An integrator fits out delivery services for one fleet of supply ships at a time. Spares and medical goods now wait for a boat or a helicopter. The integrator needs an uncrewed, fixed-wing cargo aircraft that takes off and lands vertically on a small deck, cruises on its wing, and can also release its load from a low hover. Deck crews will service it with hand tools and swap damaged parts on board. It travels between ships in a standard freight container.

The fleet already owns its parcel containers. Each is 270 × 284 mm in plan and 188 mm high. It hangs from two 8 mm bars, 236 mm apart lengthwise and 185 mm above its base.

This is a mid-priced product: cost matters, but not ahead of a safe return. The maker is a small light-fabrication and machining shop. It has no laminating room, and the volume cannot pay for steel moulds.

| Need | Target or limit |
|---|---|
| Volume | 30 a year |
| Payload | 13.6 kg |
| Take-off mass | 60 kg at most |
| Span | 5.5 m at most |
| Width when packed for transport | 2.34 m container door |
| Range with full payload, at 25 m/s | 150 km |
| Hover in one flight | 3 minutes in total |
| One lift motor stopped | still lands level |
| Manoeuvre load | 2.5 g |
| Landing load on the feet | 3 times weight |
| Supply voltage | below 60 V DC |
| Environment | salt spray, rain, surfaces at 60 °C in the sun |

The designer's answer:

**What sets the sizes**

At 60 kg the aircraft weighs 589 N. A 2.5 g pull-up asks 1,470 N of lift, and a hard landing puts 1,770 N on the feet. A flight of 150 km at 25 m/s lasts 1.7 hours, but the hover lasts only minutes, so the two need different power sources.

**Decisions**

1. **Petrol for distance, batteries for hover.** With a lift-to-drag ratio of 10, cruise takes about 2 kW of electrical power. Over 1.7 hours that is 3.3 kWh, or some 20 kg of packs at 0.16 kWh/kg. That leaves too little for airframe and cargo. A 60 cc two-stroke turns a pusher and a generator, and two small packs carry the hover.

2. **Fixed lift rotors instead of tilting ones.** Tilting rotors would save the pusher, but every tilt pivot would have to work before the aircraft could land. Fixed rotors cost drag in cruise.

3. **Eight rotors in four coaxial pairs.** Four single rotors cannot stay level when one stops. With pairs, the corner that loses a motor still gives 14 kgf. The opposite corner matches it, the other two give 16 kgf each, and the sum is 60.
   - Each 660 mm rotor gives 12 kgf at 4.9 N m. Hover needs 7.5 kgf, so 4.9 × 7.5/12 = 3.1 N m against 3.2 rated and 5 peak.
   - The motors drive directly on their own sealed bearings.

4. **Twelve cells, two packs in parallel.** A full pack stands at about 50 V; 24 cells in series would break the 60 V limit. Hover takes 8 × 1.27 kW at the shafts, or 270 A at 85 % efficiency. Using 80 % of 20 Ah gives 3.5 minutes.

5. **Forward-swept wings, so that the load hangs near the balance point.** The cargo bay ends at y = 104 and the main spar passes behind it at y = 135. The outer wings carry about 60 % of the lift. With straight wings the spar would have to move some 107 mm forward to keep the lift in place, right through the bay. The bay's middle is at y = −66, so a full load shifts the balance by only about 15 mm. Forward sweep also lets lift twist the wings further nose-up; the speed at which that runs away has to be worked out before the first flight.

6. **Tube spars and formed skins.** Carbon laminate would be lighter, but the maker cannot lay it up. Bending goes into 7075 tube and the shape into vacuum-formed ASA.
   - Each outer wing lifts about 450 N at 0.71 m. Less its own weight, that is 265 N m at the root.
   - Further inboard this grows to an estimated 350 N m. The 38.1 × 1.5 mm main spar has a modulus of 1,520 mm³: 230 MPa, under half of yield.
   - Plywood webs hold the 1 mm skins in strips of about 50 mm.

7. **A wing joint just outside the booms.** A bent 6061 tube stays in the centre section, and the outer wing slides 230 mm onto it. One M4 screw locks the wing and an 8 mm pin sets its incidence. The joiners end 1,042 mm from the centreline.

8. **Booms clamped under milled pylons.** Each pylon closes the inner wing, ties both spars and carries two saddles. With the front pair at full thrust, 235 N acts 743 mm ahead of the front saddle. The 57.15 × 0.9 mm boom has a modulus of 2,200 mm³: 79 MPa. A hard landing, or full thrust at both ends with the plug holes between the saddles, brings a similar stress.

9. **Hooks and latches that need no holding torque.** The seat of each cargo hook is an arc about its shaft, so the load cannot turn it. The door latches work the same way. Two plywood guides leave the container 1.5 mm a side; it grows by 0.85 mm a side at 60 °C.

10. **A V tail of two all-moving fins.** At 25° and 29 m/s a fin carries roughly 64 N, centred about 13 mm behind its pivot: 0.8 N m. If the fin stalls, that centre moves some 30 mm back and the torque rises to about 2.8 N m for a moment. The ailerons need an estimated 0.5 N m. All four surfaces use the same type of sealed servo, rated at 2 N m and 4 peak.

11. **Engine cylinder in the open.** Fifteen fins give 0.1 m² of surface. They need to shed about 1.3 kW at 160 °C, and a hood on the head rams air between them. The crankshaft drives the pusher at 4 N m rated, or 3.1 kW at 7,500 rpm.

12. **Packs and switchgear kept apart from the petrol.** A closed bulkhead stands between them and the tanks. The power board, the avionics, the feeders and the generator's lead still lie on the tank side, so the tank bays are drained and vented. A lead that chafes through could spark there: braided polyester sleeves cover the feeders and the generator's lead, for under 0.1 kg. The pump, which stands among the fuel joints, has a sealed plug. The thinner looms past the tanks, the board's 50 V feeds among them, still lack sleeves. Leaked vapour can still reach the rest: the board must be potted, the plugs of board and avionics sealed, and those looms sleeved. What this adds in mass, whether sealed plugs fit round the board, and whether the potted board stays cool enough, has to be worked out.

13. **Three feet.** Two struts hang from the booms, and a tempered steel tube carries the rear foot inside a printed fairing.

**Making 30 a year without hard tools**

- Skins, shells and hatches: vacuum-formed sheet, trimmed and routed. The shapes split at a parting plane, so they leave simple moulds.
- Frames, floors, ribs and webs: laser-cut plywood, sealed. The aileron ribs are aluminium sheet.
- Fairings, fin stubs, tabs and covers: printed.
- Wing spars and booms: drawn tube, sawn, and drilled where pins, screws or leads pass.
- Pylons, saddles and motor clamps: milled. Saddles and clamps are profiles cut on end.
- Tanks: rotationally moulded HDPE, the only hollow moulding.
- Bought: engine, motors, controllers, propellers, servos, packs, avionics, connectors and bearings.

**Cables and hoses**

- 25 mm² feeders run outside tank and bay liners to each pylon. Their sockets float in rubber, so a boom plugs in as it is clamped.
- 6 mm² leads run inside the boom and leave through its sides, where bending stress is low.
- The rear tank feeds the front tank, and that feeds the pump. The rear one empties first.

**Assembly and service**

1. Thread ribs and pylons onto the spars, then bond spars, frames and floors into the lower shell.
2. Bond on the deck and the upper shell, and fit the rear leg.
3. Fit engine, switchgear, hooks, door and tanks.
4. Build the booms complete and clamp each with eight M6 screws.
5. Bond and bolt on the tails, then slide on the outer wings.
6. Fit packs, hatches and propellers last.

Hatches come off with M3 screws. A boom or outer wing changes as a unit. A fin slides out of its bearings once its fairing is unbolted and the spar's end screw and the pushrod are undone. A broken fin stub takes longer: it is bonded to the shell as well as bolted, and that glue line must be cut first. For a swap on board, a soft sealant must take the place of the glue; whether the stub's bolts then hold the fin alone has to be worked out. The rear leg cannot be swapped on board either: its fairing is bonded to the shell, and its tube to blocks inside that do not pass the belly's opening. A joint that parts there has to be worked out.

**Check against the brief**

| Target | Verdict |
|---|---|
| 30 a year | No steel moulds needed; the shop's hours for each aircraft have to be worked out |
| Payload 13.6 kg, take-off 60 kg | To be weighed. The dry budget is 38 kg; sheet and plywood may bring it near 43 |
| Span 5.5 m | Met: 5.0 m |
| 2.34 m door | Met: 2.08 m, rotors turned fore and aft |
| Parcel container | Met: 0.65 mm a side left at 60 °C, hooks 236 mm apart |
| Release from a low hover | To be flown: servos open door and hooks, but how the drop upsets the hover isn't shown |
| Range 150 km | To be tested. At 42.8 kg dry, 3.6 kg of fuel remains; less 1 kg reserve, that allows 1.6 kg/h, before potting, sealed plugs and the looms' sleeves take their share |
| Hover 3 min | To be tested: 3.5 min by calculation, at the packs' nominal voltage and full capacity |
| One lift motor stopped | Enough thrust by calculation; to be flown |
| 2.5 g | Spars reach an estimated 230 MPa, under half of yield. Skins strain by an estimated 0.18 % and buckle at 0.23 %, heat left out. At 60 °C ASA grows some 0.35 % more than the plywood glued to it, which may use up that margin: skin thickness and web spacing must be recalculated, then tested |
| Landing at 3 times weight | Rear tube about 330 MPa against 1,050 yield; printed front collars to be tested |
| Below 60 V | Met: about 50 V |
| Salt, rain, 60 °C | To be tested, once the spars and other parts still in bare 7075 are anodised |
| Safe return | Missed: leaked petrol vapour can reach live parts |
| Damaged parts swapped on board | Missed for the fin stubs and the rear leg; met for booms, outer wings and fins |
| Price | Not costed |

**Weak spots**

- Lift motors run close to their rating in a full-weight hover. With the loaded balance point an estimated 29 mm forward, the front ones carry 7.8 kgf each and reach it. Their temperature after a 3-minute hover in hot air must be measured before release; if it is too high, larger motors must replace them.
- With dry tanks and no cargo, the estimated balance point is only 17 mm ahead of the neutral point. A 1 kg reserve in the front tank widens that to 24 mm. The finished aircraft must be weighed for balance, and the neutral point confirmed in flight.
- ASA and plywood cost several kilograms against laminate, and fuel pays for them.

The model below still has the bare power board, unsealed plugs on board and avionics, unsleeved thinner looms past the tanks, spars and other parts in bare 7075, and a glued rear leg and fin stubs. All hold up its release: the 7075 parts before they are built in, board, plugs and looms before any petrol goes in, the leg and the stubs before a ship takes the aircraft to sea.

design.py (build123d, millimetres) builds the pieces and their assembly, and ends with product, the parts list, where each made piece names the folder of its shop programs. Part 1 of 5:

FILE: design.py
"""Hybrid VTOL cargo aircraft: blended body, forward-swept wings, V tail, eight lift rotors and a pusher."""

import math
from collections import namedtuple
from functools import cache

from build123d import *

# The nose points to -y and the left wing to +x. The aircraft stands on its three feet.

# ---------------------------------------------------------------- stock and fits
SHELL = 1.9
SKIN = 1.0
VENEER, PLY_THIN, PLY, PLY_THICK = 1, 3, 4, 6
RESIN_WALL, FLANGE = 1.8, 2.2  # of printed fairings; a light tail keeps the balance point forward
SHEET_THIN, SHEET, PLATE, PLATE_THICK = 1.9, 2.28, 4.76, 6.35
BOND, WIDE_BOND, ELASTIC_BOND = 0.15, 0.3, 0.5  # glue lines
PAINT = 0.12  # primer and paint on a panel
SEAM = 0.09  # half the glue line between an upper and a lower skin
SEAL, SEAL_GAP = 3, 2  # foam strip round hatches and nose cap, squeezed by a third
ROUTED_R = 2  # corners of routed openings
LEAD_IN, SEAT_LEAD_IN = 0.5, 0.3
PRESS = 0.02  # a pin's hole is reamed so much under
CLEAR = {3: 3.4, 4: 4.5, 5: 5.5, 6: 6.6}  # ISO 273 medium
PITCH = {2: 0.4, 3: 0.5, 4: 0.7, 5: 0.8, 6: 1.0}
PILOT = 2.2  # for 2.9 tapping screws
FAR = 3000

# ---------------------------------------------------------------- centre body; heights count from the parting plane
DATUM_Z = 405
# Lengthwise sections: x, leading edge, trailing edge, crest, height, depth, and fullness of chin, back and belly.
BUTTOCKS = [
    (0, -775, 630, 40, 235, 105, 4.0, 9.0, 3.0),  # heights
    (72, -743, 628, 44, 226, 104, 3.9, 7.0, 3.0),
    (118, -670, 624, 52, 207, 102, 3.7, 4.8, 2.9),
    (156, -560, 616, 64, 180, 98, 3.4, 3.5, 2.8),
    (184, -432, 608, 80, 153, 92, 3.1, 2.9, 2.7),
    (205, -302, 601, 100, 130, 85, 2.8, 2.6, 2.5),
    (224, -175, 594, 124, 110, 76, 2.5, 2.4, 2.4),
    (250, -58, 584, 152, 89, 63, 2.3, 2.2, 2.2),
    (305, 34, 560, 184, 66, 44, 2.1, 2.1, 2.1),
    (405, 73, 517, 205, 49, 30, 2.0, 2.0, 2.0),
    (520, 74, 467, 197, 41, 23, 2.0, 2.0, 2.0),
    (638, 54, 419, 171, 37, 20, 2.0, 2.0, 2.0),
    (753, 26, 376, 141, 35, 19, 2.0, 2.0, 2.0),
]
BODY_HALF = 750
NOSE_SEAM_Y = -728
HATCH_Z = 150
NOSE_FRAME_Y, SILL_Y, TANK_FRAME_Y, BAY_FRONT_Y, BAY_REAR_Y, FIREWALL_Y = -697, -507, -352, -238, 107, 433
BAY = (BAY_FRONT_Y + PLY_THICK / 2, BAY_REAR_Y - PLY_THICK / 2)
BAY_MID, BAY_LENGTH = sum(BAY) / 2, BAY[1] - BAY[0]
FRAME_HALF = 325
FLOOR_Z, TRAY_Z, SILL_Z, DECK_Z = -58, -40, -34, 132  # their top faces
FRONT_FLOOR_HALF, REAR_FLOOR_HALF, FLOOR_END_Y, BEARER_X = 165, 108, 275, 104
LINER_X, LINER_Z = 158, -5
LOOM_X, LOOM_Z = 182, -30  # the feeders pass outside tank and liners, and under the spar
FEEDER_X, FEEDERS_Z, BULKHEAD_PASS_D = 160, (41, 14), 20  # plus and minus, where they pass the tank frame
GENERATOR_PASS = (150, 68)
SIDE_PASS = (176, 70)  # the generator's lead on the left, the fuel hose on the right
DECK_PASS = (140, 132)  # signal looms go down through the deck here
NOSE_LOOM = (42, 179)  # x and z where the nose looms pass over the front tank
FIREWALL_PASS, FIREWALL_PASS_D, FIN_PASS_D = [(85, 60), (294, 0)], 24, 12  # x and z of the engine's and the fin's looms
FLOOR_PASS_Y, SILL_PASS_Z = -462, -76  # to the belly sensors
SHOULDER_X = 400  # the upper shell and the shoulder skins butt over a doubled rib here
ROOT_RIB_X, INNER_RIBS_X = 215, (SHOULDER_X - PLY / 2, SHOULDER_X + PLY / 2, 575, BODY_HALF - PLY / 2)
HATCH_SCREWS_Y = {"front": (-440, -378), "main": (-280, -60, 150, 390), "cowl": (456, 516)}
NOSE_SCREWS = [(40, 1), (-40, 1), (24, -1), (-24, -1)]  # x, and upper or lower shell
TAB_EDGE, TAB_LENGTH, TAB_WIDTH, TAB_DEPTH = 8.5, 22, 12, 7.5
FRONT_TAB_R, REAR_TAB_R = 185, 450
STROBE = (520, 149)
ARMING, MASTER = (-118, -600), (-132, -555)  # on the nose, 1250 ahead of the pusher and 300 from the lift rotors' tips
LINK_ANTENNA, WHIP_SEAT = (460, 215), 6.1
PITOT_Y, PITOT_Z, PITOT_LENGTH, PITOT_D = -570, -120, 85, 10
CAMERA_Y, CAMERA_POD, CAMERA_Z = -392, (80, 96), -118
CAMERA_D, CAMERA_SCREW_X = 44, 28
POD_EARS, POD_EAR = (88, 64), (14, 3)
COVER_Y, COVER_D, COVER_Z = -96, 140, -107.5
HAND_HOLE_D, COVER_CIRCLE, COVER_RING_Z = 104, 124, -97
VENT, VENTS = (16, 6), [(24, -256), (24, 124), (70, 400)]  # drain and air both tank bays
DRAIN, DRAIN_D = (30, 443), 8  # of the engine bay

# At 2.5 g and 60 kg the main spar bears 230 MPa, the joiner 120 and the outer spar 180: under half of yield.
SPAR_Y, SPAR_Z, SPAR_D, SPAR_WALL = 135, 9, 38.1, 1.5
REAR_SPAR_Y, REAR_SPAR_Z, REAR_SPAR_D, TUBE_WALL = 276, 5, 25.4, 1.5
SPAR_HALF, SPAR_PIN, SPAR_PIN_SEAT = 775, 6, 6.1
SPAR_SEATS = [(SPAR_Y, SPAR_Z, 38.25), (REAR_SPAR_Y, REAR_SPAR_Z, 25.5)]
JOINER_D, JOINER_WALL, JOINER_R = 34.925, 4.5, 105
KINK_X, JOINER_IN, JOINER_OUT = 797, 160, 250
ROOT_SPAR = (20, 520)  # of the main spar's tube; from the kink
OUTER_SPAR_D, OUTER_SPAR = 25.4, (340, 1390)
BUSH_LENGTH = 25
LOCK_AT, LOCK_HOLE = 200, 13
INCIDENCE_PIN = (-75, -1)  # ahead of the spar's axis and just below it
PIN_D, PIN_SEAT, PIN_FROM, PIN_LENGTH = 8, 8.1, -14, 80

# ---------------------------------------------------------------- outer wing, from its root leading edge
ROOT_X, DIHEDRAL, SPAR_SWEEP, HINGE_SWEEP = 780, 9, 14, 15.5
PANEL, TIP_CAP = 1710, 31
WING_ROOT = (0, 350, 35, 19)  # leading edge, chord, height, depth
WING_TIP = (-380, 218, 19, 10)
CREST = 0.33
ROOT_GAP = 0.3
HINGE_Y, HINGE_Z, HINGE_WIRE, HINGE_SEAT = 264, 2.7, 3, 3.1
WING_RIBS = (120, 340, 560, 730, 990, 1240, 1440, 1730)  # along the hinge line
HINGE_RIBS = (WING_RIBS[3], WING_RIBS[5], WING_RIBS[7])
WEB_AT = -12  # the rear spar, ahead of the hinge line
SKIN_WEBS, SKIN_WEB_RIBS, HALVING_PLAY = (0.13, 0.24, 0.4, 0.5, 0.6), WING_RIBS[:6], 0.3  # shares of the chord
AILERON, AILERON_GAP, AILERON_END_GAP = (715, 1750), 6, 2
AILERON_TUBE_D, AILERON_TUBE_AT, THIN_WALL = 7.938, (9, -0.9), 0.9
HINGE_PLAY = 0.2
SET_COLLAR, SET_SCREW = (7, 5), 3  # DIN 705 A3 with an M2 screw
SERVO_BAY, SERVO_COVER, SERVO_WINDOW, COVER_SCREWS = 1313, 82, 60, 72
SERVO_FRAME, WING_PLUG_Y, WING_PLUG_D = 8, 220, 12
SPIGOT = 8  # of the tip caps

# ---------------------------------------------------------------- standard 40 x 20 servo, from the top of its case at the output
SERVO_CASE, SERVO_HALF, SERVO_DEPTH = (-30, 10), 10, 38
SERVO_MID = sum(SERVO_CASE) / 2
SERVO_EARS = (-11, -8.5)
SERVO_HOLES = [(SERVO_MID + x, y) for x in (-24, 24) for y in (-5, 5)]
SERVO_POCKET = (41, 21)
SPLINE_D, SPLINE_ROOT, SPLINE_TEETH, SPLINE, SPLINE_PLAY = 6, 5.4, 25, 5, 0.06  # 25T servo spline
CHIP_ROOM = 2  # under a broached seat
ARM_R, ARM_TOP, BALL_WIDTH, LINK = 26, 7, 6, 48

# ---------------------------------------------------------------- fins, from their roots
FIN_X, FIN_Z, FIN_CANT, FIN_SPAN = 260, 390, 46, 740
FIN_ROOT, FIN_TIP = (412, 300, 21, 21), (1030, 124, 8, 8)
PIVOT_AT, PIVOT_SWEEP = (112, 674), 20
FIN_SKIN, FIN_RIBS = (1, 698), (3, 130, 260, 400, 550)  # along the pivot
FIN_SPAR_D, FIN_SPAR_END, FIN_SPAR_HOLLOW = 14.287, 268, (11, 120)
STRINGER_D, STRINGER_AT, STRINGER_SWEEP, STRINGER_LENGTH = 14.287, (122, 34), 10, 445
BEARING_BORE, BEARING_D, BEARING_WIDTH = 12, 21, 5  # 6801
FIN_BEARINGS = (-27, -75)
HOUSING_D, HOUSING_BORE, BEARING_SEAT = 23.8, 19, 21.03
STUB_BOSS_D = 29
JOURNAL, END_ROOM, SLEEVE_WALL = 11.99, 0.5, 1  # the spar slides into its bearings, and one screw clamps them through a sleeve
FIN_HORN = (-17, -8)
WASHER_D, WASHER = 14.8, 1.52
FIN_BOLTS, FIN_BOLT_SEAT, FIN_NUT_Z = [(242, 510), (242, 556)], 41, -31
FRONT_BOLT, NUT_WELL = (276, 462), 13  # the third bolt stands off the line of the others, and takes the fin's bending
STUB_BOLTS = [*FIN_BOLTS, FRONT_BOLT]
STUB_SOLE, SOLE_FRONT = 6, [(240, 583), (330, 542)]  # the sole closes the stub's root where it overhangs the trailing edge
STUB_DRAIN, STUB_DRAIN_D = (278, 567), 16  # a notch in the sole lets water over the trailing edge into the fairing
BLOCK_CORNER, BLOCK_WEB = (310, 548), 4  # the fin block reaches under the stub's outer wall
FAIRING_X = 261
FAIRING_DRAIN_Y, FAIRING_DRAIN_D = 505, 4  # at the fairing's lowest point
FAIRING = [(384, 8, 48), (396, 22, 62), (425, 32, 70), (475, 35, 72), (540, 33, 72), (608, 24, 70), (665, 13, 64), (700, 4, 56)]  # y, half width, depth

# ---------------------------------------------------------------- landing gear
BLADE_TOP, BLADE_FLANGE, PAD = 395, 3, 5
BLADE_ROOT, BLADE_TIP = (348, 231, 16, 16), (516, 157, 12.5, 12.5)
BLADE_FOOT_Z = 58  # the blade is parted here to fit the printer
BLADE_PLATE = [(-99, 414), (99, 414), (72, 542), (-72, 542)]  # 198 wide
LEG_TUBE_D, LEG_TUBE_WALL, LEG_TUBE_R = 19.05, 1, 60  # a spring of tempered steel: 110 MPa at rest, yield at 1050
LEG_KINK_Z, LEG_TUBE_UP, LEG_TUBE_DOWN, LEG_TUBE_RAKE = -56, 141, 340, 22
LEG_BLOCK, LEG_BLOCKS_Z, LEG_BOLT_X = (50, 26, 20), (-25, 75), 18
LEG_Y, LEG_RAKE = -165, 5
COLLAR_LENGTH, COLLAR_D = 110, 73
STRUT, STRUT_WALL, STRUT_TOP, SOCKET_END, SOCKET_WALL = (60, 20), 1.6, 36, 80, 4.5
SHOE = 8
COLLAR_SCREWS_Y, COLLAR_SCREW_Z, COLLAR_LUG, COLLAR_WASHER = (-18, 18), 43, 6, 0.8

# ---------------------------------------------------------------- booms and lift rotors
BOOM_X, BOOM_Z, BOOM_D, BOOM_SEAT = 765, 320, 57.15, 57.2
HUB_Y, BOOM_HALF = 670, 702
CLAMP_GAP = 0.5
SADDLES_Y, SADDLE_LENGTH, SADDLE_HALF = (96, 276), 46, 45
SADDLE_SCREWS = [(x, y) for x in (-38.5, 38.5) for y in (-14, 14)]
SADDLE_BOLTS, SADDLE_BOLT_SEAT, CAP_EAR, CAP_R = [(0, -12), (0, 12)], 36, 8, 32.5
PYLON_Z, PYLON_FOOT = -34, (70, 302)
PYLON_WINDOWS = [  # corners in y and z
    [(76, -13), (110, -13), (110, 29), (76, 24)],
    [(160, -27), (257, -27), (257, 20), (160, 31)],
    [(294, -24), (310, -24), (346, 2), (294, 14)],
]
LOOM_WINDOW = (209, 6, 92, 28)  # y, z, length, height
BOOM_PLUGS_Y, BOOM_PLUG_D = (175, 202, 229), 16  # minus, plus, signals
POWER_PIN, SIGNAL_PIN, PIN_REACH, SOCKET_LENGTH = 8, 10, 24, 42
FLOAT_BUSH, FUNNEL = (22, 10), 2  # each socket floats in rubber, and its mouth finds the pin
CLAMP_LENGTH, CLAMP_HALF, CLAMP_EAR, CLAMP_TOP = 54, 42, 7, 36
CLAMP_SCREW_X, CLAMP_SCREWS_Y = 36, (-21, 21)
MOTOR_D, MOTOR_HEIGHT, MOTOR_CIRCLE, MOTOR_SCREW_SEAT = 78, 68, 40, 31.5
ROTOR_D, ROTOR_PITCH, ROTOR_HUB, ROTOR_CIRCLE = 660, 254, (36, 12), 23  # 12 kgf from each rotor of a pair, at 5000 rpm and 4.9 N m
ROTOR_SPACER = (32, 20)  # lifts the upper rear rotors 30 clear of wing and fins
PILOT_D, PILOT_SPIGOT = 10, 9.95
ROTOR_ANGLES = (89, 90, 90, 38, 87, 40, 90, 143)  # left front, left rear, right front, right rear; upper, then lower
BLADE = [(0.04, 0.075), (0.12, 0.1), (0.22, 0.145), (0.36, 0.165), (0.55, 0.145), (0.75, 0.11), (0.9, 0.078), (1, 0.04)]  # radius and chord as shares of the tip radius
BANDS_Y, BAND_WIDTH, BAND_TOP, BAND_SCREW_X, BAND_BORE = (412, 546), 12, 33, 16, 57.5
CONTROLLER = (42, 118, 19)
GROMMET_Y, GROMMET_D = 470, 20  # in the boom's sides, where lift does not strain it

# ---------------------------------------------------------------- engine and pusher
CRANK_Z = HATCH_Z
SHIELD, HOOD_SHEET = 0.38, 0.76
# Cylinder and muffler stand in the open, ahead of the pusher: 0.1 m2 of fins shed 1.3 kW at 160 degrees and 25 m/s.
BARREL_D, COOLING_FIN_D, COOLING_FIN, FIN_PITCH, FIN_COUNT, HEAD_TOP = 50, 80, 1.5, 4.5, 15, 118
HEAD_FIN, PLUG_CAP, HOOD_SCREWS = 10, (18, 150), (40, 40)
HOOD, HOOD_Y, HOOD_R = (86, 70), (-48, 30), 1  # width and depth; front and rear, from the cylinder
PORT_X, PORT_Z, PORT, PORT_D, PORT_FLANGE, PORT_SCREW_Y = 44, 70, (44, 20), 14, 6, 16
MUFFLER_D, MUFFLER_AT, MUFFLER_Y = 40, (74, 98), (-28, 72)
CYLINDER_OPENING = (104, 104, 499)  # width, length, y
MUFFLER_NOTCH = (48, 56, 50, 484)  # width, length, x, y; keeps the cowl off the hot flange while the engine rocks on its isolators
ISOLATOR, ISOLATORS = 20, [(x, y) for x in (-48, 48) for y in (-40, 40)]
ENGINE_BOLTS = [(x, y) for x in (-18, 18) for y in (-18, 18)]
CRANK_END, CYLINDER_AT, COIL = 186, 38, (36, 44, 22)
PUSHER_SPACER, PUSHER_HUB, PUSHER_CIRCLE = (40, 34), (44, 18), 29
PUSHER_D, PUSHER_PITCH, PUSHER_ANGLE = 508, 305, 98
THROTTLE_X, THROTTLE_AT, THROTTLE_BOLTS, THROTTLE_SHAFT = -34, 32, [(-20, 0), (20, 0)], 22
SHAFT_NOTCH = (48, 48, 562)  # width, length, y

# ---------------------------------------------------------------- cargo bay
DOOR_HALF, DOOR_GAP = 150, 2
DOOR_AXIS = (178, -66)
DOOR_ARMS_Y = (BAY[0] + 21, BAY[1] - 16)
ARM_LAND = 12  # two lands under each arm set the thickness of its elastic bond
LATCH_AXIS, LATCH_R, LATCH_TURN = (-144, -22), 26, 50
KEEPER_D, KEEPER_LENGTH, KEEPER_PLAY = 8, 6, 0.2
GOOSE_NECK, DOOR_SHAFT_D, DOOR_SHAFT_SEAT = (45, 54), 9.525, 9.6
HUB_R, CROSS_PIN = 9, 2.5
CROSS_HOLE = CROSS_PIN - PRESS
DOOR_BUSH_D, DOOR_BUSH_BORE, DOOR_BUSH_FLANGE, DOOR_PIVOT = 10, 6.1, 2, 6
NUT_STRIP = 3.04
HOOK_REACH, HOOK_HEIGHT, HOOK_R, HOOK_TOE, EYE_D = 118, 15, 44, 24, 8
HOOK_SEAT, HOOK_SHAFT_D, HOOK_SERVO_X = 10, 9.95, 16
BRACKET_BASE, BRACKET_SLOT, BRACKET_EAR, BRACKET_POST = 3.5, 5.2, 5, 6
BRACKET_SCREWS = [(-14, -14), (-14, 30), (11, -16), (11, 30)]
CARGO, CARGO_Z, CARGO_LEAD_IN = (270, 284, 188), -78, 10
GUIDES_Z, GUIDE_PLAY = (2, 102), 1.5  # the container grows by 0.85 a side at 60 degrees

# ---------------------------------------------------------------- tanks, packs and electrics
TANK, TANK_R, TANK_WALL, TANKS_Y = (260, 100, 228), 30, 3, (-296, 210)
NECK_D, NECK = 38, 12
FUEL_VALVE, FUEL_VALVE_HOLE = (-169, -308), 12
# The neutral point lies at y 22 to 28. Dry, the aircraft balances at y 5; the rear tank is used first, and a reserve of 1 kg brings that to y -2.
PACK, PACK_Y, MAT, PACK_PAD = (70, 180, 108), -600, 1, 5
PACK_X, PACK_SOCKET, PACK_SOCKET_Z, POLE = 36.5, 8, 77, 9
STRAP, STRAP_WIDTH, PACK_STRAPS_Y, TANK_STRAPS_X = 1.2, 25, (-585, -535), (-80, 80)
STRAP_SLOT, STRAP_SLOT_R = (4, STRAP_WIDTH + 2), 1
BUS_BAR, BUS_BARS_Y, INSULATOR = (148, 20, 3.04), (-416, -380), 15  # plus, then minus
BUS_COVER, COVER_WALL = (154, 26, 27), 1.5
BUS_TERMINALS_X, TAPS_X, INSULATORS_X = (-66, -46, 46, 66), (-14, 0, 14), (-29, 29)
LUG_PALM, LUG_REACH, LUG_BARREL = 2, 13, 18
HEAVY_LUG, LIGHT_LUG = (14, 13), (10, 6)  # across the palm and the sleeved barrel
BOARD, BOARD_AT, BOARD_POST = (230, 104, 1.6), (92, -20), 10
BOARD_HOLES = [(x, y) for x in (-110, 0, 110) for y in (-47, 47)]
AUTOPILOT, AUTOPILOT_HOLES, DAMPER = (45, 92, 30), (58, 76), 10
EAR, EAR_REACH, BACKUP_Z, BACKUP_PASS = 3, 5, 8, (-84, 8)
# Bought boxes: length between their ears, width, height; all their terminals are one socket on top
COMPUTER, DATALINK, TRANSPONDER, ENGINE_UNIT = (88, 52, 28), (56, 38, 16), (46, 26, 14), (70, 48, 22)
CHARGER, BACKUP, PUMP, CONTACTOR, ANTENNA = (70, 50, 26), (72, 36, 24), (56, 30, 30), (44, 44, 48), (46, 46, 16)
PACK_FUSE, LEAD_FUSE = (50, 30, 22), (30, 16, 20)

# ---------------------------------------------------------------- frames of reference; those off centre are on the left
BODY = Pos(0, 0, DATUM_Z)
WING = BODY * Pos(ROOT_X, BUTTOCKS[-1][1]) * Rot(0, -DIHEDRAL, 0)
SPAR = BODY * Pos(KINK_X, SPAR_Y, SPAR_Z) * Rot(0, -DIHEDRAL, 0) * Rot(0, 0, -SPAR_SWEEP)
HINGE_IN_WING = Pos(0, HINGE_Y, HINGE_Z) * Rot(0, 0, -HINGE_SWEEP)
HINGE = WING * HINGE_IN_WING
FIN = Pos(FIN_X, 0, FIN_Z) * Rot(0, -FIN_CANT, 0)
PIVOT_IN_FIN = Pos(*PIVOT_AT) * Rot(0, 0, PIVOT_SWEEP)
PIVOT = FIN * PIVOT_IN_FIN
STRINGER = PIVOT * Pos(*STRINGER_AT) * Rot(0, 0, STRINGER_SWEEP)
BLADE_IN_BODY = Pos(0, 0, BLADE_TOP - DATUM_Z) * Rot(0, 90, 0)
LEG_TUBE_Y = FIREWALL_Y - PLY_THICK / 2 - LEG_BLOCK[1] / 2
LEG_TUBE_IN_BODY = Pos(0, LEG_TUBE_Y, LEG_KINK_Z)
BOOM = Pos(BOOM_X, 0, BOOM_Z)
RAKE = Rot(-LEG_RAKE, 0, 0)
SHIELD_Y = FIREWALL_Y + PLY_THICK / 2 + SHIELD
ENGINE = BODY * Pos(0, SHIELD_Y + ISOLATOR + PLATE, CRANK_Z) * Rot(-90, 0, 0)
THROTTLE_IN_ENGINE = Pos(THROTTLE_X, 0, THROTTLE_AT) * Rot(0, -90, 0)
CYLINDER_IN_ENGINE = Pos(0, 0, CYLINDER_AT) * Rot(90, 0, 0)
CYLINDER = ENGINE * CYLINDER_IN_ENGINE
ACROSS = Rot(90, 0, 0)  # a frame: its z points forward
ALONG = Location(Plane.YZ)  # a rib or a spanwise tube: its z points outboard
FLIP = Rot(0, 180, 0)
ADD, CUT, KEEP = Mode.ADD, Mode.SUBTRACT, Mode.INTERSECT
ALL = (-FAR, FAR)


# ================================================================ features and places
def disc(d, z0, z1, at=((0, 0),), mode=ADD):
    """A round boss or hole from z0 to z1, at each place."""
    with Locations(*at), Locations((0, 0, (z0 + z1) / 2)):
        Cylinder(d / 2, abs(z1 - z0), mode=mode)


def slab(x, y, z, at=((0, 0),), mode=ADD):
    """A block between two values on each axis, at each place."""
    with Locations(*at), Locations(tuple(sum(pair) / 2 for pair in (x, y, z))):
        Box(*(abs(b - a) for a, b in (x, y, z)), mode=mode)


def spline_points(play=0):
    tips, roots = (circle_of(d - play, 2 * SPLINE_TEETH, 90) for d in (SPLINE_D, SPLINE_ROOT))
    return [(roots if k % 2 else tips)[k] for k in range(2 * SPLINE_TEETH)]


def spline(z0, z1, play=0, mode=ADD, place=Pos()):
    with BuildSketch(place * Pos(0, 0, z0)) as teeth:
        Polygon(*spline_points(play), align=None)
    extrude(teeth.sketch, z1 - z0, mode=mode)


def routed(width, length, at, radius=ROUTED_R):
    """An opening with round corners, cut right through along z."""
    with BuildSketch(*at) as opening:
        RectangleRounded(width, length, radius)
    extrude(opening.sketch, FAR / 10, both=True, mode=CUT)


def holes(d, at):
    with Locations(*at):
        Circle(d / 2, mode=CUT)


def window(x, y, width, height, radius=None, mode=CUT):
    with Locations((x, y)):
        RectangleRounded(width, height, radius or 0.45 * min(width, height), mode=mode)


def area(x, y, mode=KEEP):
    with Locations((sum(x) / 2, sum(y) / 2)):
        Rectangle(x[1] - x[0], y[1] - y[0], mode=mode)


def plate(outline, thickness):
    with BuildPart() as piece:
        extrude(outline.sketch, thickness / 2, both=True)
    return piece.part


def tube(d, wall, z0, z1):
    with BuildPart() as piece:
        disc(d, z0, z1)
        disc(d - 2 * wall, z0, z1, mode=CUT)
    return piece.part


def mirrored(part):
    return mirror(part, Plane.YZ)


def circle_of(d, count=4, start=45):
    turns = [math.radians(start + 360 * k / count) for k in range(count)]
    return [(d / 2 * math.cos(a), d / 2 * math.sin(a)) for a in turns]


def corners(width, length):
    return [(x * width / 2, y * length / 2) for x in (-1, 1) for y in (-1, 1)]


def pair(x, y):
    return [(x, y), (-x, y)]


def spot(place, x=0, y=0, z=0):
    return (place * Pos(x, y, z)).position


def way(place, x=0, y=0, z=0):
    return spot(place, x, y, z) - spot(place)


def opposite(place, flip="x"):
    """The matching place on the right, for a piece that is symmetric, or mirrored, along its own axis flip."""
    origin, x, z = (Vector(-v.X, v.Y, v.Z) for v in (spot(place), way(place, x=1), way(place, z=1)))
    return Location(Plane(origin, x_dir=-x if flip == "x" else x, z_dir=-z if flip == "z" else z))


def both(*places, flip="x"):
    return [*places, *(opposite(place, flip) for place in places)]


def crossing(line, place):
    """Where the x axis of line passes through a plate that lies at place."""
    local = place.inverse() * line
    start, heading = spot(local), way(local, x=1)
    hit = start - heading * (start.Z / heading.Z)
    return hit.X, hit.Y


def solve(rising, low, high):
    for _ in range(44):
        middle = (low + high) / 2
        low, high = (middle, high) if rising(middle) < 0 else (low, middle)
    return middle


# ================================================================ lofted surfaces
Row = namedtuple("Row", "le te crest top belly chin back rear wall")
Form = namedtuple("Form", "row stations heels")
SECTION_POINTS = 30
SHELL_HEELS, SKIN_HEELS = (0.3, SHELL / 2), (SKIN / 2, SKIN / 2)  # bevels under and over the trailing edges
SECTION_TURN = 0.85 * math.pi  # crowds a section's points toward its leading edge


@cache
def buttock_slopes():
    """Slopes of the fair curves that run through the columns of BUTTOCKS, from one side of the body to the other."""
    rows = [(-r[0], *r[1:]) for r in BUTTOCKS[:0:-1]] + BUTTOCKS
    slopes = [[0.0] * len(r) for r in rows]
    for _ in range(40):
        for k in range(len(rows)):
            before, after = max(k - 1, 0), min(k + 1, len(rows) - 1)
            near = [slopes[i] for i in (before, after) if i != k]
            slopes[k] = [(3 * (b - a) - sum(m)) / (2 * len(near)) for a, b, *m in zip(rows[before], rows[after], *near)]
    return slopes[len(BUTTOCKS) - 1:]


def buttock(u):
    k = min(int(u), len(BUTTOCKS) - 2)
    t, slopes = u - k, buttock_slopes()
    return [(1 - t) ** 2 * ((1 + 2 * t) * a + t * p) + t * t * ((3 - 2 * t) * b + (t - 1) * q)
            for a, b, p, q in zip(BUTTOCKS[k], BUTTOCKS[k + 1], slopes[k], slopes[k + 1])]


@cache
def hull_row(x):
    return Row(*buttock(solve(lambda u: buttock(u)[0] - abs(x), 0, len(BUTTOCKS)))[1:], SHELL)


def tapered(root, tip, span, wall, past=0):
    """A straight-tapered surface between two aerofoils, lofted a little past both."""
    def row(x):
        le, chord, top, belly = (a + (b - a) * x / span for a, b in zip(root, tip))
        return Row(le, le + chord, le + CREST * chord, top, belly, 2, 2, 2, wall)
    return Form(row, (-past, span + past), SKIN_HEELS)


HULL = Form(hull_row, tuple(math.copysign(buttock(abs(k) / 2)[0], k) for k in range(2 - 2 * len(BUTTOCKS), 2 * len(BUTTOCKS) - 1)), SHELL_HEELS)
WING_FORM = tapered(WING_ROOT, WING_TIP, PANEL, SKIN, past=10)
FIN_FORM = tapered(FIN_ROOT, FIN_TIP, FIN_SPAN, SKIN)
BLADE_FORM = tapered(BLADE_ROOT, BLADE_TIP, BLADE_TOP - PAD, SKIN)


def on_form(form, x, v, side):
    """A point of the upper (side 1) or lower (-1) surface; v runs from 0 at the leading edge to 1 at the trailing edge."""
    r = form.row(x)
    share = (1 - math.cos(SECTION_TURN * v)) / (1 - math.cos(SECTION_TURN))
    y = r.le + (r.te - r.le) * share
    size, front, rear = (r.top, 2, r.back) if side > 0 else (r.belly, r.chin, r.rear)
    if y < r.crest:
        rise = math.sqrt(max(1 - ((r.crest - y) / (r.crest - r.le)) ** front, 0))
    else:
        run = (y - r.crest) / (r.te - r.crest)
        rise = 1 - run ** rear * (3 - run) / 2
    return Vector(x, y, side * (SEAM + size * rise + r.wall * share))


def slopes_of(form, x, v, side, step=0.001):
    """The spanwise tangent and the outward normal."""
    spanwise = (on_form(form, x + step, v, side) - on_form(form, x - step, v, side)).normalized()
    chordwise = (on_form(form, x, min(v + step, 1), side) - on_form(form, x, max(v - step, 0), side)).normalized()
    return spanwise, spanwise.cross(chordwise).normalized() * side


def touch(form, x, y, side, depth=0):
    """The tangent plane over or under x, y, at a depth below the surface."""
    aim = Vector(x, y)
    for _ in range(6):
        r = form.row(aim.X)
        v = math.acos(1 - (1 - math.cos(SECTION_TURN)) * (aim.Y - r.le) / (r.te - r.le)) / SECTION_TURN
        normal = slopes_of(form, aim.X, v, side)[1]
        point = on_form(form, aim.X, v, side) - normal * depth
        aim += Vector(x - point.X, y - point.Y)
    return Plane(point, x_dir=Vector(0, 1, 0).cross(normal), z_dir=normal)


def section_curve(form, x, side, depth, rim):
    """Half a section at a depth below the surface, ending at the height rim."""
    points = []
    for k in range(SECTION_POINTS + 1):
        spanwise, normal = slopes_of(form, x, k / SECTION_POINTS, side)
        point = on_form(form, x, k / SECTION_POINTS, side) - (normal if k else Vector(spanwise.Y, -spanwise.X)) * depth
        if x in (form.stations[0], form.stations[-1]):
            point += spanwise * ((x - point.X) / spanwise.X)
        points.append(point)
    points[0] = Vector(points[0].X, points[0].Y, side * rim)
    points[-1] = Vector(x, form.row(x).te - (depth or form.heels[side > 0]), side * rim if depth > 0 else points[-1].Z)
    return Edge.make_spline(points[::1 if rim else side], parameters=list(range(SECTION_POINTS + 1)))


def aerofoil(form, x, depth=0):
    upper, lower = (section_curve(form, x, side, depth, 0) for side in (1, -1))
    return Wire([upper, lower] if depth > 0 else [upper, Edge.make_line(upper @ 1, lower @ 0), lower])


@cache
def solid_of(form, depth=0):
    """All that lies deeper than depth under the surface."""
    return Solid.make_loft([aerofoil(form, x, depth) for x in form.stations])


@cache
def skin_of(form, side):
    """The upper or lower skin, with flat lands at both edges."""
    sections = []
    for x in form.stations:
        outer, inner = (section_curve(form, x, side, depth, SEAM) for depth in (0, form.row(x).wall))
        heel = Vector(x, form.row(x).te, side * SEAM)
        sections.append(Wire([outer, Edge.make_line(outer @ 1, heel), Edge.make_line(heel, inner @ 1), inner, Edge.make_line(inner @ 0, outer @ 0)]))
    return Solid.make_loft(sections)


def hull_section(place):
    """The inside of the shells, less the glue line, in the plane of place."""
    plane = Plane(place)
    cut = solid_of(HULL, SHELL + BOND) & Face.make_rect(FAR, FAR, plane)
    return plane.to_local_coords(max(cut.faces(), key=lambda face: face.area))


def inside_height(form, place, along, side, thickness, gap=BOND):
    """How far an upright plate at place may reach toward a skin."""
    faces = [spot(place, along, 0, z) for z in (-thickness / 2, thickness / 2)]
    return side * min(side * touch(form, p.X, p.Y, side, form.row(p.X).wall + gap).origin.Z for p in faces) - spot(place).Z


def rib_face(form, place, start, end, thickness, gap=BOND):
    """An upright plate between both skins, with square ends."""
    steps = [start + (end - start) * (k / 16) ** 1.6 for k in range(17)]
    with BuildSketch() as outline:
        with BuildLine():
            upper, lower = (Spline([(a, inside_height(form, place, a, side, thickness, gap)) for a in steps]) for side in (1, -1))
            Line(upper @ 0, lower @ 0)
            Line(upper @ 1, lower @ 1)
        make_face()
    return outline.sketch


def edges_of(form, place):
    """Where a rib's plane meets the leading and the trailing edge."""
    return [solve(lambda a: spot(place, a).Y - form.row(spot(place, a).X)[edge], -700, 700) for edge in (0, 1)]


def blister(rows, wall=0):
    """A body along y through elliptic sections (y, half width, half height)."""
    with BuildPart() as body:
        for y, width, height in rows:
            with BuildSketch(Plane.XZ.offset(-y)):
                with BuildLine():
                    Spline([((width - wall) * x, (height - wall) * z) for x, z in circle_of(2, 12, 75)], periodic=True)
                make_face()
        loft()
    return body.part


def streamline(chord, thickness, grow=0):
    """The section of a leg strut, long in y: a round nose, two flank arcs and a round tail."""
    nose, tail = 0.3 * thickness, 0.17 * thickness
    with BuildSketch() as outline:
        with BuildLine():
            flanks = [ThreePointArc((s * 1.15 * nose, -chord / 2), (s * thickness / 2, -chord / 8), (s * tail, chord / 2)) for s in (1, -1)]
            Line(flanks[0] @ 0, flanks[1] @ 0)
            Line(flanks[0] @ 1, flanks[1] @ 1)
        make_face()
        fillet(outline.vertices().group_by(Axis.Y)[0], 1.3 * nose)
        fillet(outline.vertices().group_by(Axis.Y)[-1], 1.2 * tail)
        if grow:
            offset(amount=grow)
    return outline.sketch


# ================================================================ centre body: shells and covers
def hatch_screws(hatch):
    """Places on the outer surface, z outward and y down the slope."""
    places = []
    for y in HATCH_SCREWS_Y[hatch]:
        rim = touch(HULL, solve(lambda x: HATCH_Z - touch(HULL, x, y, 1).origin.Z, 0, 165 if y < BAY_FRONT_Y - 100 else 200), y, 1)
        level = Vector(0, 0, -1).cross(rim.z_dir).normalized()
        centre = rim.origin - rim.z_dir.cross(level) * TAB_EDGE
        seat = touch(HULL, centre.X, centre.Y, 1)
        places.append(Location(Plane(seat.origin, x_dir=Vector(0, 0, -1).cross(seat.z_dir), z_dir=seat.z_dir)))
    return both(*places)


def nose_screws():
    return [Location(touch(HULL, x, NOSE_SEAM_Y - SEAL_GAP - 4, side)) for x, side in NOSE_SCREWS]


STROBES = both(Location(touch(HULL, *STROBE, -1, -BOND / 2)))
ARMING_PLACE, MASTER_PLACE, FUEL_VALVE_PLACE = (Location(touch(HULL, *at, 1, -0.4)) for at in (ARMING, MASTER, FUEL_VALVE))
LINK_ANTENNAS = both(Location(touch(HULL, *LINK_ANTENNA, 1, 1 - BOND)))
POD_SCREWS = [Location(touch(HULL, x, CAMERA_Y + y, -1)) for x, y in corners(*POD_EARS)]
STROBE_HOLE, ARMING_HOLE, SENSOR_HOLE, FIN_BOLT_HOLE = 12, 24, 10, 6
SHELL_BOLTS = [p for bolt in STUB_BOLTS for p in pair(*bolt)]
FIN_LOOM_SLOT = (12, 38, 290, 532)  # width, length, x, y
# Routed openings: width, length, corner radius, x, y.
BELLY_OPENINGS = [
    (2 * (DOOR_HALF + DOOR_GAP), BAY_LENGTH, ROUTED_R, 0, BAY_MID),
    (22, 34, 10, 0, LEG_TUBE_Y + 5),
    *[(SENSOR_HOLE, SENSOR_HOLE + 2, 4, 0, y) for y in (PITOT_Y, CAMERA_Y)],
    *[(*VENT, ROUTED_R, x, y) for vent in VENTS for x, y in pair(*vent)],
    *[(DRAIN_D, DRAIN_D, 3, x, y) for x, y in pair(*DRAIN)],
]
SHAFT_OPENING = (*SHAFT_NOTCH[:2], 8, 0, SHAFT_NOTCH[2])
BACK_OPENINGS = [SHAFT_OPENING, *[(*FIN_LOOM_SLOT[:2], 5, x, y) for x, y in pair(*FIN_LOOM_SLOT[2:])]]
COWL_OPENINGS = [SHAFT_OPENING, (*MUFFLER_NOTCH[:2], 8, *MUFFLER_NOTCH[2:]), (*CYLINDER_OPENING[:2], 8, 0, CYLINDER_OPENING[2])]


def rout_openings(openings):
    for width, length, radius, x, y in openings:
        routed(width, length, [Pos(x, y)], radius)


def make_lower_shell():
    with BuildPart() as shell:
        add(skin_of(HULL, -1))
        slab((BOND - BODY_HALF, BODY_HALF - BOND), (NOSE_SEAM_Y, FAR), ALL, mode=KEEP)
        rout_openings(BELLY_OPENINGS)
        disc(STROBE_HOLE, -5, 5, STROBES, CUT)
        disc(PILOT, -5, 5, POD_SCREWS, CUT)
        disc(FIN_BOLT_HOLE, -FIN_BOLT_SEAT, 0, SHELL_BOLTS, CUT)
    return shell.part


def make_upper_shell():
    with BuildPart() as shell:
        add(skin_of(HULL, 1))
        slab((BOND - SHOULDER_X, SHOULDER_X - BOND), (NOSE_SEAM_Y, FAR), ALL, mode=KEEP)
        slab(ALL, ALL, (HATCH_Z, FAR), mode=CUT)
        rout_openings(BACK_OPENINGS)
        disc(ARMING_HOLE, -6, 5, [ARMING_PLACE, MASTER_PLACE], CUT)
        disc(FUEL_VALVE_HOLE, -6, 5, [FUEL_VALVE_PLACE], CUT)
        disc(FIN_BOLT_HOLE, 0, 2 * FIN_BOLT_SEAT, SHELL_BOLTS, CUT)
    return shell.part


@cache
def make_left_shoulder_skin():
    with BuildPart() as skin:
        add(skin_of(HULL, 1))
        slab((SHOULDER_X + BOND, BODY_HALF - BOND), ALL, ALL, mode=KEEP)
        disc(WHIP_SEAT, -5, 5, LINK_ANTENNAS[:1], CUT)
    return skin.part


def make_right_shoulder_skin():
    return mirrored(make_left_shoulder_skin())


def make_nose_cap():
    with BuildPart() as cap:
        add(solid_of(HULL))
        slab(ALL, (-FAR, NOSE_SEAM_Y - SEAL_GAP), ALL, mode=KEEP)
        add(solid_of(HULL, SHELL), mode=CUT)
        disc(CLEAR[3], -5, 5, nose_screws(), CUT)
    return cap.part


def hatch(name, front, rear, openings=()):
    with BuildPart() as cover:
        add(skin_of(HULL, 1))
        slab(ALL, (front + SEAL_GAP / 2, rear - SEAL_GAP / 2), (HATCH_Z + SEAL_GAP, FAR), mode=KEEP)
        rout_openings(openings)
        disc(CLEAR[3], -5, 5, hatch_screws(name), CUT)
    return cover.part


def make_front_hatch():
    return hatch("front", -FAR, TANK_FRAME_Y)


def make_main_hatch():
    return hatch("main", TANK_FRAME_Y, FIREWALL_Y)


def make_cowl():
    return hatch("cowl", FIREWALL_Y, FAR, COWL_OPENINGS)


def seal_at(middle):
    return middle - SEAL / 2, middle + SEAL / 2


# The seals are drawn at their free thickness.
RIM_SEAL, BULKHEAD_SEAL, FIREWALL_SEAL = (seal_at(middle) for middle in (HATCH_Z + SEAL_GAP / 2, TANK_FRAME_Y, FIREWALL_Y))


def make_left_hatch_seal():
    with BuildPart() as seal:
        add(skin_of(HULL, 1))
        slab((0, FAR), (BULKHEAD_SEAL[1], FIREWALL_SEAL[0]), RIM_SEAL, mode=KEEP)
    return seal.part


def make_right_hatch_seal():
    return mirrored(make_left_hatch_seal())


def make_bulkhead_seal():
    """One ring round the front hatch: along the rim and up over the tank frame."""
    with BuildPart() as seal:
        add(skin_of(HULL, 1))
        slab(ALL, (-FAR, BULKHEAD_SEAL[1]), (RIM_SEAL[0], FAR), mode=KEEP)
        slab(ALL, (-FAR, BULKHEAD_SEAL[0]), (RIM_SEAL[1], FAR), mode=CUT)
    return seal.part


def make_cowl_seal():
    with BuildPart() as seal:
        add(skin_of(HULL, 1))
        slab(ALL, (FIREWALL_SEAL[0], FAR), (RIM_SEAL[0], FAR), mode=KEEP)
        slab(ALL, (FIREWALL_SEAL[1], FAR), (RIM_SEAL[1], FAR), mode=CUT)
        rout_openings([SHAFT_OPENING])
    return seal.part


def make_nose_seal():
    with BuildPart() as seal:
        add(solid_of(HULL))
        slab(ALL, seal_at(NOSE_SEAM_Y - SEAL_GAP / 2), ALL, mode=KEEP)
        add(solid_of(HULL, SHELL), mode=CUT)
    return seal.part


def hatch_tab(crown):
    """Bonded under a rim; its crowned back follows the shell's curve."""
    with BuildPart() as tab:
        slab((-TAB_WIDTH / 2, TAB_WIDTH / 2), (-5, TAB_LENGTH - 5), (-TAB_DEPTH, 1))
        with Locations(Pos(0, 0, -crown) * ACROSS):
            Sphere(crown, mode=KEEP)
        disc(CLEAR[3], -TAB_DEPTH, 1, mode=CUT)
        disc(4.1, -TAB_DEPTH, 4 - TAB_DEPTH, mode=CUT)  # M3 x 4 insert, bonded from behind
    return tab.part


def make_front_tab():
    return hatch_tab(FRONT_TAB_R)


def make_rear_tab():
    return hatch_tab(REAR_TAB_R)


# ================================================================ centre body: frames, all
def frame_place(y):
    return Pos(0, y) * ACROSS


def make_nose_frame():
    with BuildSketch() as outline:
        add(hull_section(frame_place(NOSE_FRAME_Y - PLY / 2)))
        holes(14, [BACKUP_PASS])
        holes(CLEAR[3], pair(BACKUP[0] / 2 + EAR_REACH, BACKUP_Z))
    return plate(outline, PLY)


def make_pack_sill():
    """Carries the tray, and stands above it as the packs' rear stop."""
    with BuildSketch() as outline:
        add(hull_section(frame_place(SILL_Y - PLY / 2)))
        area(ALL, (-FAR, SILL_Z))
        holes(14, [(0, SILL_PASS_Z)])
    return plate(outline, PLY)


BULKHEAD_PASSES = [*[p for z in FEEDERS_Z for p in pair(FEEDER_X, z)], *pair(*NOSE_LOOM), GENERATOR_PASS]


def make_tank_frame():
    """A closed bulkhead from belly to hatch: packs and switchgear lie ahead of it, and all the petrol behind."""
    with BuildSketch() as outline:
        add(hull_section(frame_place(TANK_FRAME_Y - PLY / 2)))
        holes(BULKHEAD_PASS_D, BULKHEAD_PASSES)
    return plate(outline, PLY)


KEEPER, KEEPER_ACCESS = (LATCH_AXIS[0], LATCH_AXIS[1] - LATCH_R), 10
BAY_SERVOS = [Pos(*DOOR_AXIS), Pos(*LATCH_AXIS) * Rot(0, 0, 180)]


def make_bay_front_frame():
    with BuildSketch() as outline:
        add(hull_section(frame_place(BAY_FRONT_Y - PLY_THICK / 2)))
        window(0, NOSE_LOOM[1] - 4, 170, 44)
        for s in (1, -1):
            window(s * (FEEDER_X + LOOM_X) / 2, sum(FEEDERS_Z) / 2, 18, 46)
            window(s * 72, 25, 116, 150, 30)
        holes(18, pair(*SIDE_PASS))
        holes(DOOR_BUSH_D + 0.1, [DOOR_AXIS, LATCH_AXIS])
        holes(KEEPER_ACCESS, [KEEPER])
    return plate(outline, PLY_THICK)


def make_bay_rear_frame():
    with BuildSketch() as outline:
        add(hull_section(frame_place(BAY_REAR_Y - PLY_THICK / 2)))
        area((-FRAME_HALF, FRAME_HALF), (-FAR, DECK_Z - PLY_THICK))
        holes(28, pair(LOOM_X, LOOM_Z))
        holes(18, pair(*SIDE_PASS))
        holes(50, pair(250, 10))
        window(68, 20, 108, 150, 30)
        window(-56, 20, 84, 150, 30)
        holes(KEEPER_ACCESS, [KEEPER])
        with Locations(*BAY_SERVOS):
            window(SERVO_MID, 0, *SERVO_POCKET, 0.5)
            holes(CLEAR[3], SERVO_HOLES)
    return plate(outline, PLY_THICK)


def firewall_holes():
    holes(CLEAR[6], [(x, CRANK_Z + z) for x, z in ISOLATORS])
    holes(CLEAR[5], [p for z in LEG_BLOCKS_Z for p in pair(LEG_BOLT_X, z)])
    holes(FIREWALL_PASS_D, pair(*FIREWALL_PASS[0]))


def make_firewall():
    with BuildSketch() as outline:
        add(hull_section(frame_place(FIREWALL_Y + PLY_THICK / 2)))
        area((-FRAME_HALF, FRAME_HALF), ALL)
        firewall_holes()
        holes(FIN_PASS_D, pair(*FIREWALL_PASS[1]))
        holes(34, [(0, LEG_KINK_Z - 13)])
    return plate(outline, PLY_THICK)


def make_heat_shield():
    with BuildSketch() as outline:
        with Locations((0, 85)):
            RectangleRounded(210, 250, 55)
        firewall_holes()
    return plate(outline, SHIELD)


HOOD_Z, HOOD_HOLE = HEAD_TOP + HEAD_FIN, PLUG_CAP[0] + 6
HOOD_NOTCH = (PORT[0] / 2 + 2, HOOD_Z - PORT_Z - PORT[1] / 2 - 2)  # round the exhaust port: ahead of the cylinder, below the roof


def make_cylinder_hood():
    """A channel on the head, open fore and aft: its mouth stands over the hatch and rams the air between the fins."""
    width, depth = HOOD
    mid = HOOD_SHEET / 2
    with BuildPart() as hood:
        with BuildSketch(Plane.XZ.offset(-HOOD_Y[1])):
            with BuildLine():
                FilletPolyline((mid - width / 2, -depth), (mid - width / 2, mid), (width / 2 - mid, mid), (width / 2 - mid, -depth), radius=HOOD_R + mid)
            trace(line_width=HOOD_SHEET)
        extrude(amount=HOOD_Y[1] - HOOD_Y[0])
        slab((0, width), (-HOOD_NOTCH[0], FAR), (-FAR, -HOOD_NOTCH[1]), mode=CUT)
        disc(HOOD_HOLE, -1, 1, mode=CUT)
        disc(CLEAR[4], -1, 1, corners(*HOOD_SCREWS), CUT)
    return hood.part


def make_keel_web():
    """Stiffens the firewall beside the rear leg's blocks, and leads the leg's moment on to the rear spar."""
    face, toe = FIREWALL_Y - PLY_THICK / 2, REAR_SPAR_Y - 9
    low, high = LEG_BLOCKS_Z[0] - 16, LEG_BLOCKS_Z[1] + 16
    with BuildSketch() as outline:
        Polygon((face, low), (face, high), (toe, REAR_SPAR_Z + 28), (toe, REAR_SPAR_Z), (toe + 34, REAR_SPAR_Z), align=None)
        spar_seats()
        holes(60, [(face - 50, (low + high) / 2)])
    return plate(outline, PLY)


def tank_seat(y, slot=STRAP_SLOT[0]):
    window(0, y, 110, 56, 15)
    for x in TANK_STRAPS_X:
        for s in (1, -1):
            window(x, y + s * (TANK[1] + STRAP + slot - STRAP_SLOT[0]) / 2, STRAP_SLOT[1], slot, STRAP_SLOT_R)


def ear_holes(place, size):
    return [place * Pos(x, y) for x, y in pair(size[0] / 2 + EAR_REACH, 0)]

def box_holes(boxes):
    holes(CLEAR[3], [p for box in boxes.values() for p in ear_holes(*box)])


def box_pair(name, x, y, turn, size, first=1):
    return {f"{name}-{k}": (Pos(*at) * turn, size) for k, at in enumerate(pair(x, y), first)}


# Where the bought boxes stand, in plan.
LENGTHWISE = Rot(0, 0, 90)
ON_FLOOR = {
    **box_pair("Pack fuse", PACK_X + 2 * POLE, -470, Pos(), PACK_FUSE), **box_pair("Contactor", 132, -461, LENGTHWISE, CONTACTOR),
    **box_pair("Lead fuse", 122, -408, Pos(), LEAD_FUSE), **box_pair("Lead fuse", 122, -374, Pos(), LEAD_FUSE, 3),
    **{f"Bus cover-{k}": (Pos(0, y), BUS_COVER) for k, y in enumerate(BUS_BARS_Y, 1)},
}
ON_TRAY = {"Charger-1": (Pos(101, -556) * LENGTHWISE, CHARGER), "Computer-1": (Pos(-101, -565) * LENGTHWISE, COMPUTER)}
ON_TANK_FLOOR = {"Fuel pump-1": (Pos(-149, TANKS_Y[0]) * LENGTHWISE, PUMP)}
ON_DECK = {
    "Transponder-1": (Pos(100, -195), TRANSPONDER), "Engine unit-1": (Pos(0, 122), ENGINE_UNIT), "Datalink-1": (Pos(-70, -66) * LENGTHWISE, DATALINK),
    "Satellite antenna-1": (Pos(-75, -195), ANTENNA), "Satellite antenna-2": (Pos(-100, 88), ANTENNA),
}
BOARD_PLACE = Pos(*BOARD_AT) * LENGTHWISE
LATCH_PLACES = [Pos(0, BAY_MID) * Rot(0, 0, turn) * Pos(0, -HOOK_REACH) for turn in (0, 180)]


def make_pack_tray():
    with BuildSketch() as outline:
        add(hull_section(Pos(0, 0, TRAY_Z - PLY + BOND)))
        area(ALL, (NOSE_FRAME_Y + PLY / 2, SILL_Y - PLY / 2))
        box_holes(ON_TRAY)
        for y in PACK_STRAPS_Y:
            for s in (1, -1):
                window(s * (PACK_X + (PACK[0] + STRAP) / 2), y, *STRAP_SLOT, STRAP_SLOT_R)
    return plate(outline, PLY)


def make_front_floor():
    with BuildSketch() as outline:
        add(hull_section(Pos(0, 0, FLOOR_Z - PLY)))
        area((-FRONT_FLOOR_HALF, FRONT_FLOOR_HALF), (SILL_Y + PLY / 2, TANK_FRAME_Y - PLY / 2))
        holes(20, [(0, FLOOR_PASS_Y)])
        holes(CLEAR[4], [(x, y) for x in INSULATORS_X for y in BUS_BARS_Y])
        box_holes(ON_FLOOR)
    return plate(outline, PLY)


def make_tank_floor():
    with BuildSketch() as outline:
        area((-FRONT_FLOOR_HALF, REAR_FLOOR_HALF), (TANK_FRAME_Y + PLY / 2, BAY_FRONT_Y - PLY_THICK / 2), ADD)
        box_holes(ON_TANK_FLOOR)
        tank_seat(TANKS_Y[0], 10)
    return plate(outline, PLY)


def make_rear_floor():
    with BuildSketch() as outline:
        add(hull_section(Pos(0, 0, FLOOR_Z - PLY)))
        area((-REAR_FLOOR_HALF, REAR_FLOOR_HALF), (BAY_REAR_Y + PLY_THICK / 2, FLOOR_END_Y))
        tank_seat(TANKS_Y[1])
    return plate(outline, PLY)


def make_deck():
    with BuildSketch() as outline:
        add(hull_section(Pos(0, 0, DECK_Z)))
        area(ALL, (BAY[0], FIREWALL_Y - PLY_THICK / 2))
        window(0, TANKS_Y[1], TANK[0] + 4, TANK[1] + 6, TANK_R)
        window(0, 345, 262, 126, 20)
        window(*BOARD_AT, BOARD[1] - 28, BOARD[0] - 30, 15)
        window(-122, -66, 50, 190, 20)
        window(-88, 18, 100, 62, 20)
        holes(30, pair(*DECK_PASS))
        box_holes(ON_DECK)
        holes(CLEAR[3], [BOARD_PLACE * Pos(x, y) for x, y in BOARD_HOLES])
        holes(CLEAR[3], [(x, BAY_MID + y) for x, y in corners(*AUTOPILOT_HOLES)])
        with Locations(*LATCH_PLACES):
            window(0, 20, 8, 72, 2)
            holes(PILOT, BRACKET_SCREWS)
    return plate(outline, PLY_THICK)


LINER_HEIGHT = DECK_Z - PLY_THICK - LINER_Z


def make_bay_liner():
    with BuildSketch() as outline:
        Rectangle(BAY_LENGTH, LINER_HEIGHT)
        holes(70, [(x, 0) for x in (-105, 0, 105)])
    return plate(outline, PLY_THIN)


def make_cargo_guide():
    """Keeps the container from swaying on its hooks, and leads it out past the door."""
    with BuildSketch() as outline:
        Rectangle(2 * LINER_X - PLY_THIN, BAY_LENGTH)
        window(0, 0, CARGO[0] + 2 * GUIDE_PLAY, CARGO[1] + 2 * GUIDE_PLAY, 12)
    return plate(outline, PLY_THIN)


def spar_seats():
    for y, z, d in SPAR_SEATS:
        holes(d, [(y, z)])


def make_body_rib():
    with BuildSketch() as outline:
        add(rib_face(HULL, Pos(ROOT_RIB_X, 0) * ALONG, BAY_REAR_Y + PLY_THICK / 2, FIREWALL_Y - PLY_THICK / 2, PLY_THICK, BOND / 2))
        spar_seats()
        window(210, 18, 76, 130, 25)
        window(352, 8, 92, 90, 25)
    return plate(outline, PLY_THICK)


def make_inner_rib(number):
    x = INNER_RIBS_X[number]
    with BuildSketch() as outline:
        add(rib_face(HULL, Pos(x, 0) * ALONG, hull_row(x).le + 9, hull_row(x).te - 25, PLY))
        spar_seats()
        window(*LOOM_WINDOW)
    return plate(outline, PLY)


@cache
def make_left_fin_block():
    """A box between the shells under both walls of the stub: takes the squeeze of its bolts, ties it to the firewall, and closes the side of the engine bay."""
    face, across = FIREWALL_Y + PLY_THICK / 2, (FIN_BOLTS[-1][0], BLOCK_CORNER[0])
    with BuildPart() as block:
        for x, rear in (FIN_BOLTS[-1], FRONT_BOLT, BLOCK_CORNER):
            slab((x - BLOCK_WEB / 2, x + BLOCK_WEB / 2), (face, rear), (-80, 80))
        slab(across, (face, face + 2), (-80, 80))
        slab(across, (BLOCK_CORNER[1] - BLOCK_WEB, BLOCK_CORNER[1]), (-80, 80))
        disc(16, -80, 80, STUB_BOLTS)
        add(solid_of(HULL, SHELL + BOND), mode=KEEP)
        disc(CLEAR[5], -80, 80, STUB_BOLTS, CUT)
        disc(FIN_PASS_D, -BLOCK_WEB, 0, [frame_place(face) * Pos(*FIREWALL_PASS[1])], CUT)
    return block.part


def make_right_fin_block():
    return mirrored(make_left_fin_block())


def make_floor_bearer():
    with BuildSketch() as outline:
        add(rib_face(HULL, Pos(BEARER_X, 0) * ALONG, BAY_REAR_Y + PLY_THICK / 2, FLOOR_END_Y, PLY))
        area(ALL, (-FAR, FLOOR_Z - PLY))
        holes(20, [(y, FLOOR_Z - 21) for y in (140, 180, 220)])
    return plate(outline, PLY)


def make_main_spar():
    with BuildPart() as spar:
        add(tube(SPAR_D, SPAR_WALL, -SPAR_HALF, SPAR_HALF))
        disc(SPAR_PIN_SEAT, -SPAR_D, SPAR_D, [Pos(0, 0, z) * ACROSS for z in (BOOM_X, -BOOM_X)], CUT)
    return spar.part


def make_rear_spar():
    return tube(REAR_SPAR_D, TUBE_WALL, -SPAR_HALF, SPAR_HALF)


PYLON = BODY * Pos(BOOM_X, 0)
PYLON_FACE = BODY_HALF - BOOM_X
PIN_IN_PYLON = PYLON.inverse() * SPAR * Pos(PIN_FROM, *INCIDENCE_PIN) * ALONG
PYLON_TAPS, PYLON_TAP_DEPTH = [(x, y + dy) for y in SADDLES_Y for x, dy in SADDLE_BOLTS], 13


def pylon_outline():
    with BuildSketch() as outline:
        add(Plane.YZ.to_local_coords(Face(aerofoil(WING_FORM, 0))).moved(Pos(BUTTOCKS[-1][1], 0)))
        Polygon((PYLON_FOOT[0] - 22, -5), (PYLON_FOOT[0], PYLON_Z), (PYLON_FOOT[1], PYLON_Z), (PYLON_FOOT[1] + 50, 0), align=None)
        fillet([v for v in outline.vertices() if PYLON_Z + 1 < v.Y < -2], 10)
    return outline.sketch


@cache
def make_left_pylon():
    """Closes the inner wing, ties both spars, and carries the saddles and the outer wing."""
    with BuildPart() as pylon:
        with BuildSketch(Plane.YZ.offset(PYLON_FACE)):
            add(pylon_outline())
            spar_seats()
        extrude(amount=40)
        with BuildSketch(Plane.YZ.offset(PYLON_FACE)) as windows:
            for points in PYLON_WINDOWS:
                Polygon(*points, align=None)
            fillet(windows.vertices(), 6)
        extrude(amount=40, mode=CUT)
        slab((0, 50), ALL, (-100, 100), [PYLON.inverse() * WING], CUT)
        disc(FLOAT_BUSH[0], PYLON_Z, LOOM_WINDOW[1], [(0, y) for y in BOOM_PLUGS_Y], CUT)
        disc(SPAR_PIN - PRESS, PYLON_Z, 50, [(0, SPAR_Y)], CUT)
        disc(6, PYLON_Z, PYLON_Z + PYLON_TAP_DEPTH, PYLON_TAPS, CUT)
        disc(5, PYLON_Z, PYLON_Z + PYLON_TAP_DEPTH + 3, PYLON_TAPS, CUT)
        disc(PIN_SEAT, -2, 30, [PIN_IN_PYLON], CUT)
    return pylon.part


def make_right_pylon():
    return mirrored(make_left_pylon())


KINK = BODY * Pos(KINK_X, SPAR_Y, SPAR_Z)
LOCK_IN_JOINER = KINK.inverse() * SPAR * Pos(LOCK_AT, 0) * FLIP


@cache
def make_left_joiner():
    with BuildPart() as joiner:
        with BuildLine() as path:
            FilletPolyline((-JOINER_IN, 0, 0), (0, 0, 0), way(SPAR, x=JOINER_OUT), radius=JOINER_R)
        with BuildSketch(Plane.YZ.offset(-JOINER_IN)):
            Circle(JOINER_D / 2)
            Circle(JOINER_D / 2 - JOINER_WALL, mode=CUT)
        sweep(path=path.wire())
        disc(SPAR_PIN_SEAT, -JOINER_D, JOINER_D, [(BOOM_X - KINK_X, 0)], CUT)
        disc(4, 0, JOINER_D, [LOCK_IN_JOINER], CUT)
    return joiner.part


def make_right_joiner():
    return mirrored(make_left_joiner())


# ================================================================ belly fittings
def make_pitot_mast():
    with BuildPart() as mast:
        with BuildSketch(Pos(0, PITOT_Y, PITOT_Z + 42)):
            Ellipse(20, 26)
        with BuildSketch(Pos(0, PITOT_Y, PITOT_Z)):
            Ellipse(6.5, 11)
        loft()
        disc(PITOT_D + 5, -14, 14, [Pos(0, PITOT_Y, PITOT_Z) * ACROSS])
        disc(PITOT_D + 0.1, -6, 14, [Pos(0, PITOT_Y, PITOT_Z) * ACROSS], CUT)
        disc(7, PITOT_Z, 0, [(0, PITOT_Y)], CUT)
        add(solid_of(HULL, -BOND), mode=CUT)
    return mast.part
